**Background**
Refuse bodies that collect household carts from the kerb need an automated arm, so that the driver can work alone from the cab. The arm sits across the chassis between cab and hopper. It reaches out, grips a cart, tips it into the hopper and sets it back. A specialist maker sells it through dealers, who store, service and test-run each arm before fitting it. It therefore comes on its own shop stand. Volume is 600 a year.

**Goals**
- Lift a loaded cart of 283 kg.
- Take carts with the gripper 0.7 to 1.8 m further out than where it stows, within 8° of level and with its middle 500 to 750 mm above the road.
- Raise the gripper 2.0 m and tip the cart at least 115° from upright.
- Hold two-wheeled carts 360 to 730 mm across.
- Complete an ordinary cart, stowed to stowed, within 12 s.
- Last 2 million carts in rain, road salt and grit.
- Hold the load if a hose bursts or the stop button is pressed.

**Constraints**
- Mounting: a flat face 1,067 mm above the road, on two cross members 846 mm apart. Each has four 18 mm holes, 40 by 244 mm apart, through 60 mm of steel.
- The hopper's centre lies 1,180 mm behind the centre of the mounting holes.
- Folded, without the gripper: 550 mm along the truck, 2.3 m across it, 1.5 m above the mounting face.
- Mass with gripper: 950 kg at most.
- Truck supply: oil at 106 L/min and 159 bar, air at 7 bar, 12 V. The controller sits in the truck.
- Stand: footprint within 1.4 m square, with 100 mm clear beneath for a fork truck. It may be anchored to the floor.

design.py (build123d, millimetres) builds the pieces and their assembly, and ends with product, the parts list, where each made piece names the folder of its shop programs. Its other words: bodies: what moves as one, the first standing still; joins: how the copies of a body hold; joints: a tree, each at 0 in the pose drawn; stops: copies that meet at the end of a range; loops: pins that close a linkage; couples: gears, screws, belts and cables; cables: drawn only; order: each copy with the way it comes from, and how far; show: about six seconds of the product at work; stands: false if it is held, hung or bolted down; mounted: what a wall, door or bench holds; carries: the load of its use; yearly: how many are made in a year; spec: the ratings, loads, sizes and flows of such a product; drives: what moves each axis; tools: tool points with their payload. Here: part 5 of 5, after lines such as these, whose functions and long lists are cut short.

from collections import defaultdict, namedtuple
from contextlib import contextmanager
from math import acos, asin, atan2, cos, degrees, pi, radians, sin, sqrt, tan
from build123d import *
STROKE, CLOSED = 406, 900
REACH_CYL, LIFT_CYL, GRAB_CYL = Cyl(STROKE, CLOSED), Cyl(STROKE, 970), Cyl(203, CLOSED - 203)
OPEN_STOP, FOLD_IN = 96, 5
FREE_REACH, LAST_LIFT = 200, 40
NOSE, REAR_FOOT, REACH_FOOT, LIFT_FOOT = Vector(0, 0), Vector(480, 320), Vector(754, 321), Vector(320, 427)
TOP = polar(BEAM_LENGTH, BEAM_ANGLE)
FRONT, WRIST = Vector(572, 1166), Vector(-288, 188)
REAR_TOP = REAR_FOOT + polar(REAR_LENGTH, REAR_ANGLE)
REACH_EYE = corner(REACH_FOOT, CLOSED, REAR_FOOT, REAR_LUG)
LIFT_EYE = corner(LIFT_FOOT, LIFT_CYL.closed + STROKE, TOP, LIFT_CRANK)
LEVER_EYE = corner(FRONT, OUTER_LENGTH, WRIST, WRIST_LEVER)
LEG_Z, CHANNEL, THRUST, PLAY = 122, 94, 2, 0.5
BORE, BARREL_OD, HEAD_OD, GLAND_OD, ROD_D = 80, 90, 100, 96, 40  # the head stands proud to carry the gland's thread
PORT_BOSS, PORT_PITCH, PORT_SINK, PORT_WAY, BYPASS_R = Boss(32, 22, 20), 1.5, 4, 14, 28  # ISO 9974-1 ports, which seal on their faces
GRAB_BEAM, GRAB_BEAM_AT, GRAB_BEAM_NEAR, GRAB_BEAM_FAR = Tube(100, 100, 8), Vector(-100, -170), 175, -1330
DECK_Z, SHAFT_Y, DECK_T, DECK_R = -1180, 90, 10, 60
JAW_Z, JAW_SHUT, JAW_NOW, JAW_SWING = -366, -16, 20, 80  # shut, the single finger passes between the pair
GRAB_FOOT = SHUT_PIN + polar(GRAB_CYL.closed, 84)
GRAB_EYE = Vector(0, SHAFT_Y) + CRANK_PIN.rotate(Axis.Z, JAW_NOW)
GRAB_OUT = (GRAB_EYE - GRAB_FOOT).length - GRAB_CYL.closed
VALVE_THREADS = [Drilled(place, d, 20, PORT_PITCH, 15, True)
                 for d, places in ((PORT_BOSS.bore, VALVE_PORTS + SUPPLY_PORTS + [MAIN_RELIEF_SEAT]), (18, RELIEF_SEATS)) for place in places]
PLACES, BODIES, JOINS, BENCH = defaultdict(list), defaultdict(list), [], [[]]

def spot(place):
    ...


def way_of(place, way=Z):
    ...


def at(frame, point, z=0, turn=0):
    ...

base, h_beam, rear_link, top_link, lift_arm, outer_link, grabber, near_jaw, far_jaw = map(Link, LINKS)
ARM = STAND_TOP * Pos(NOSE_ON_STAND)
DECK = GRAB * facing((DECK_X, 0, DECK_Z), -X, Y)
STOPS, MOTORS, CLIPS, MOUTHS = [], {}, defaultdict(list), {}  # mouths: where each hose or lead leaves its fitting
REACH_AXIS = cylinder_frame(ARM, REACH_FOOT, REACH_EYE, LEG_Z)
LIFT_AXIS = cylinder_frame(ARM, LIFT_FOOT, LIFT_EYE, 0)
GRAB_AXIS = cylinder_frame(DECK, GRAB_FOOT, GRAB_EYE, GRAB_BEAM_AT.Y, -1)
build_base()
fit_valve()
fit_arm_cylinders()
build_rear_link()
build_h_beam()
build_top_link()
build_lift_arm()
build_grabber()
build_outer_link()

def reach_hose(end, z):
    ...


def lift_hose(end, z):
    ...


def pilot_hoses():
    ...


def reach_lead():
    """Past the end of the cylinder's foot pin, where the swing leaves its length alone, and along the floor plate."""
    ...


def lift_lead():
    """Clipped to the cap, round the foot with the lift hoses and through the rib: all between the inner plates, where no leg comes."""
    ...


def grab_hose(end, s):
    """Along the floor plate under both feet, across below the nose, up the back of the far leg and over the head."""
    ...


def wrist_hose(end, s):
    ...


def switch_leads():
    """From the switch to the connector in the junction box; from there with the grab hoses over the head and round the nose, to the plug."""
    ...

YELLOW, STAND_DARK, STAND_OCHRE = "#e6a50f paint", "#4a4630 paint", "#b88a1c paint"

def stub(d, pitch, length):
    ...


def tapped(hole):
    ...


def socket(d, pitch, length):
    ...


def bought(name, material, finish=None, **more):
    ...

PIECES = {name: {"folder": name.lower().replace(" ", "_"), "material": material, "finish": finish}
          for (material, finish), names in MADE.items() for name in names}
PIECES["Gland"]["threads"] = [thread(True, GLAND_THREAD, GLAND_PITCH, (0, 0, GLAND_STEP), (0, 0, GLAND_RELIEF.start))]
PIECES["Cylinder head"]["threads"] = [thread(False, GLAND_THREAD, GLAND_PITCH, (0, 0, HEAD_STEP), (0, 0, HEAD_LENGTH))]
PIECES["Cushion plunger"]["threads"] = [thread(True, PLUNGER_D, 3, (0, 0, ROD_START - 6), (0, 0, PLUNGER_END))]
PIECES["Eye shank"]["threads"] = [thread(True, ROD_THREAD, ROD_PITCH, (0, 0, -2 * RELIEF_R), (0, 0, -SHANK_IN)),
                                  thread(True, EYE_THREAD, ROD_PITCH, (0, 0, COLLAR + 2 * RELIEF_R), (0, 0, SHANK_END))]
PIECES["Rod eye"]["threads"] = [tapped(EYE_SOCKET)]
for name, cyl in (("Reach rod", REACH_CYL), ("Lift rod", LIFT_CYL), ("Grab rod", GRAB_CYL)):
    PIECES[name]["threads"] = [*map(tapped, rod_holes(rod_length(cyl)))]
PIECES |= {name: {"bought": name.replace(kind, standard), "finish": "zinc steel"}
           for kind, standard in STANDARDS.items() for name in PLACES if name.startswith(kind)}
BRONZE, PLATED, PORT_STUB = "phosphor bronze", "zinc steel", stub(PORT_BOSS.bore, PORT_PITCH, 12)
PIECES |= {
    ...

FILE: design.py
    "Switch nut": bought("sensor nut M18x1", "brass", YELLOW, threads=socket(18, 1, 4)),
    "Rubber roller": bought("rubber roller 50 x 50 with 20.5 mm bore", "rubber", "black rubber"),
    "Grip belt": bought("polyamide-ply stretch belting NN 630/3, 48 x 8: 8 % longer at 6 kN, breaks at 30 kN", "rubber", "black rubber"),
    "Cable tie": bought("cable tie 8 mm", "PA6", "black plastic", flexible=True),
    "Reflective tape": bought("conspicuity tape 50 mm", "PVC", "#c01820 plastic", flexible=True),
    "Valve": bought("three-section air-piloted directional valve 115 L/min 210 bar", "cast iron", YELLOW, grams=26000, threads=[*map(tapped, VALVE_THREADS)]),
    "Main relief": bought("relief cartridge M22x1.5, set to 159 bar", "steel", YELLOW, grams=450, threads=PORT_STUB),
    "High port relief": bought("port relief cartridge with anti-cavitation check M18x1.5, set to 172 bar", "steel", YELLOW,
                               grams=180, threads=stub(18, PORT_PITCH, 12)),
    "Low port relief": bought("port relief cartridge with anti-cavitation check M18x1.5, set to 86 bar", "steel", YELLOW,
                              grams=180, threads=stub(18, PORT_PITCH, 12)),
}


def hinge(name, on, moves, frame, point, **more):
    return {"name": name, "type": "hinge", "on": on, "moves": moves, "at": spot(at(frame, point)), "axis": way_of(frame), **more}


def closing_pin(first, second, frame, point):
    return {"between": [first, second], "at": spot(at(frame, point)), "axis": way_of(frame)}


def slide(name, axis, out, cyl):
    others = {other: 0 for other in MOTORS if other != name}
    return {"name": name, "type": "slide", "on": f"{name} barrel", "moves": f"{name} rod", "at": spot(axis), "axis": way_of(axis),
            "range": [round(-out, 2), round(cyl.stroke - out, 2)], "after": others}


MAIN_BAR, HIGH_BAR, LOW_BAR, CUSHION_BAR = 159, 172, 86, 250
PAYLOAD = 283


def pull(bar):
    return round(bar / 10 * pi / 4 * (BORE**2 - ROD_D**2), -2)


def drive(name, rated_bar, peak_bar, speed=350):
    return {"joint": name, "by": MOTORS[name], "rated": pull(rated_bar), "peak": pull(peak_bar), "speed": speed}


def lift_limit(reach):
    """How far the lift rod may draw in. Within it the arm unfolds 91 degrees at most, and the rated cart asks 57 kN of the lift's 60."""
    return min(STROKE, STROKE - (STROKE - LAST_LIFT) * (reach - FREE_REACH) / (STROKE - FREE_REACH))


def flow(inlet, outlet):
    inside = [spot(MOUTHS[key] * Pos(0, 0, -5)) for key in (inlet, outlet)]
    return {"of": "oil", "bar": LOW_BAR, "in": inside[0], "out": inside[1], "bore": 8}


LINK_PLANE, JAW_PLANE = ARM * Pos(0, 0, LEG_Z), DECK * Pos(0, 0, GRAB_BEAM_AT.Y)

product = {
    "name": "Automated side-loader arm of a refuse truck",
    "yearly": 600,
    "pieces": PIECES,
    "bodies": dict(BODIES),
    "joins": JOINS,
    "joints": [
        hinge("reach foot", "base", "reach barrel", LINK_PLANE, REACH_FOOT),
        slide("reach", REACH_AXIS, 0, REACH_CYL),
        hinge("rear foot", "base", "rear link", LINK_PLANE, REAR_FOOT),
        hinge("nose", "base", "H-beam", ARM, NOSE),
        hinge("top link pivot", "H-beam", "top link", LINK_PLANE, TOP),
        hinge("top", "H-beam", "lift arm", ARM, TOP, range=[-OPEN_STOP, FOLD_IN]),
        hinge("lift foot", "base", "lift barrel", ARM, LIFT_FOOT),
        slide("lift", LIFT_AXIS, STROKE, LIFT_CYL),
        hinge("wrist", "lift arm", "grabber", ARM, WRIST),
        hinge("front", "top link", "outer link", LINK_PLANE, FRONT),
        hinge("grab foot", "grabber", "grab barrel", JAW_PLANE, GRAB_FOOT),
        slide("grab", GRAB_AXIS, GRAB_OUT, GRAB_CYL),
        hinge("near shaft", "grabber", "near jaw", JAW_PLANE, (0, SHAFT_Y)),
        hinge("far shaft", "grabber", "far jaw", JAW_PLANE, (0, -SHAFT_Y)),
    ],
    # Reach and lift each run their whole stroke with the other at rest, but not both at once: from the two stroke sensors the controller
    # keeps to lift_limit, and draws the reach in as the cart rises. The buffers are met only if that fails;
    # up to them both cylinders hold the rated cart below their rated pull.
    "stops": [*STOPS, {"joint": "top", "at": -OPEN_STOP, "between": ["Striker pad-1", "Buffer-1"]}],
    "loops": [
        closing_pin("reach rod", "rear link", LINK_PLANE, REACH_EYE),
        closing_pin("rear link", "top link", LINK_PLANE, REAR_TOP),
        closing_pin("lift rod", "lift arm", ARM, LIFT_EYE),
        closing_pin("outer link", "grabber", LINK_PLANE, LEVER_EYE),
        closing_pin("grab rod", "near jaw", JAW_PLANE, GRAB_EYE),
    ],
    "couples": [{"follows": "far shaft", "drive": "near shaft", "ratio": -1, "between": ["Gear sector-2", "Gear sector-1"]}],
    # The ratings are each cylinder's pull, which draws in, raises and grips; each pushes 43 kN at its low port relief
    "drives": [drive("reach", MAIN_BAR, HIGH_BAR, 298), drive("lift", MAIN_BAR, HIGH_BAR), drive("grab", LOW_BAR, LOW_BAR)],
    "tools": [{"on": "Bumper pad-1", "at": spot(DECK * Pos(500, 0, JAW_Z)), "payload_kg": PAYLOAD}],  # the middle of a cart held against the pad
    "carries": [{"on": ["Single finger-1", "Finger prong-1", "Finger prong-2"], "newtons": round(PAYLOAD * 9.81)}],
    # Oil: the truck's pump, 106 L/min at 159 bar, feeds the inlet by the feed pipe; the return pipe leads to the truck's tank.
    #   Each section drives one cylinder by two hoses; the grab pair runs through the pipes on the lift arm.
    #   The holding valves lock each cylinder at its own ports, with or without its hoses: the rod sides of reach and lift up to 230 bar (87 kN),
    #   the reach's cap side up to 140 bar (70 kN), and the grip up to 110 bar (41 kN). Each is piloted from the other port's hose.
    # Air: the cab's joystick and controller, 7 bar, by the truck's six lines to the actuators' ports;
    #   the stop button dumps the air, springs shut the spools, and the holding valves close.
    # 12 V, 0.3 A, fused in the truck's controller, to three panel plugs, each with a three-core lead:
    #   one by the junction box to the proximity switch (jaws open), and one to each stroke sensor (0.5 to 4.5 V).
    #   From these the controller knows stowed and raised, and slows each rod to 100 mm/s before its cushion.
    #   For the holding valves' 90 L/min it keeps the reach to 298 mm/s both ways, and lift and grab to 350 mm/s drawing in.
    "cables": [
        reach_hose("cap", 100), reach_hose("head", 146), lift_hose("cap", 18), lift_hose("head", -22), grab_hose("cap", 1), grab_hose("head", -1),
        *pilot_hoses(), wrist_hose("cap", 1), wrist_hose("head", -1), *switch_leads(), reach_lead(), lift_lead(),
    ],
    "order": BENCH[0],
    "show": [
        {"move": {"reach": reach, "lift": max(lift, -lift_limit(reach)), "grab": grab}, "seconds": seconds}
        for reach, lift, grab, seconds in ((340, 0, 100, 1.3), (340, 0, -40, 0.5), (340, -50, -40, 0.4), (90, -110, -40, 1.1), (0, -400, -40, 1.3),
                                           (90, -110, -40, 1.3), (340, -50, -40, 1.1), (340, 0, -40, 0.4), (340, 0, 100, 0.5))
    ],
    # In service the floor plate is bolted to the truck's chassis; the stand, anchored to the floor, takes its place
    "stands": False,
    "mounted": ["Skid-1", "Skid-2", "Skid-3"],
    "spec": {"grams": 839000 + 160000, "volts": 12,  # the arm with its grabber, and an estimate for the stand
             "loads": [{"in": barrel, "bar": CUSHION_BAR} for barrel in ("Arm barrel-1", "Arm barrel-2", "Grab barrel-1")],
             "flows": [flow(("pipe", end), ("bulkhead", end)) for end in ("cap", "head")]},
}
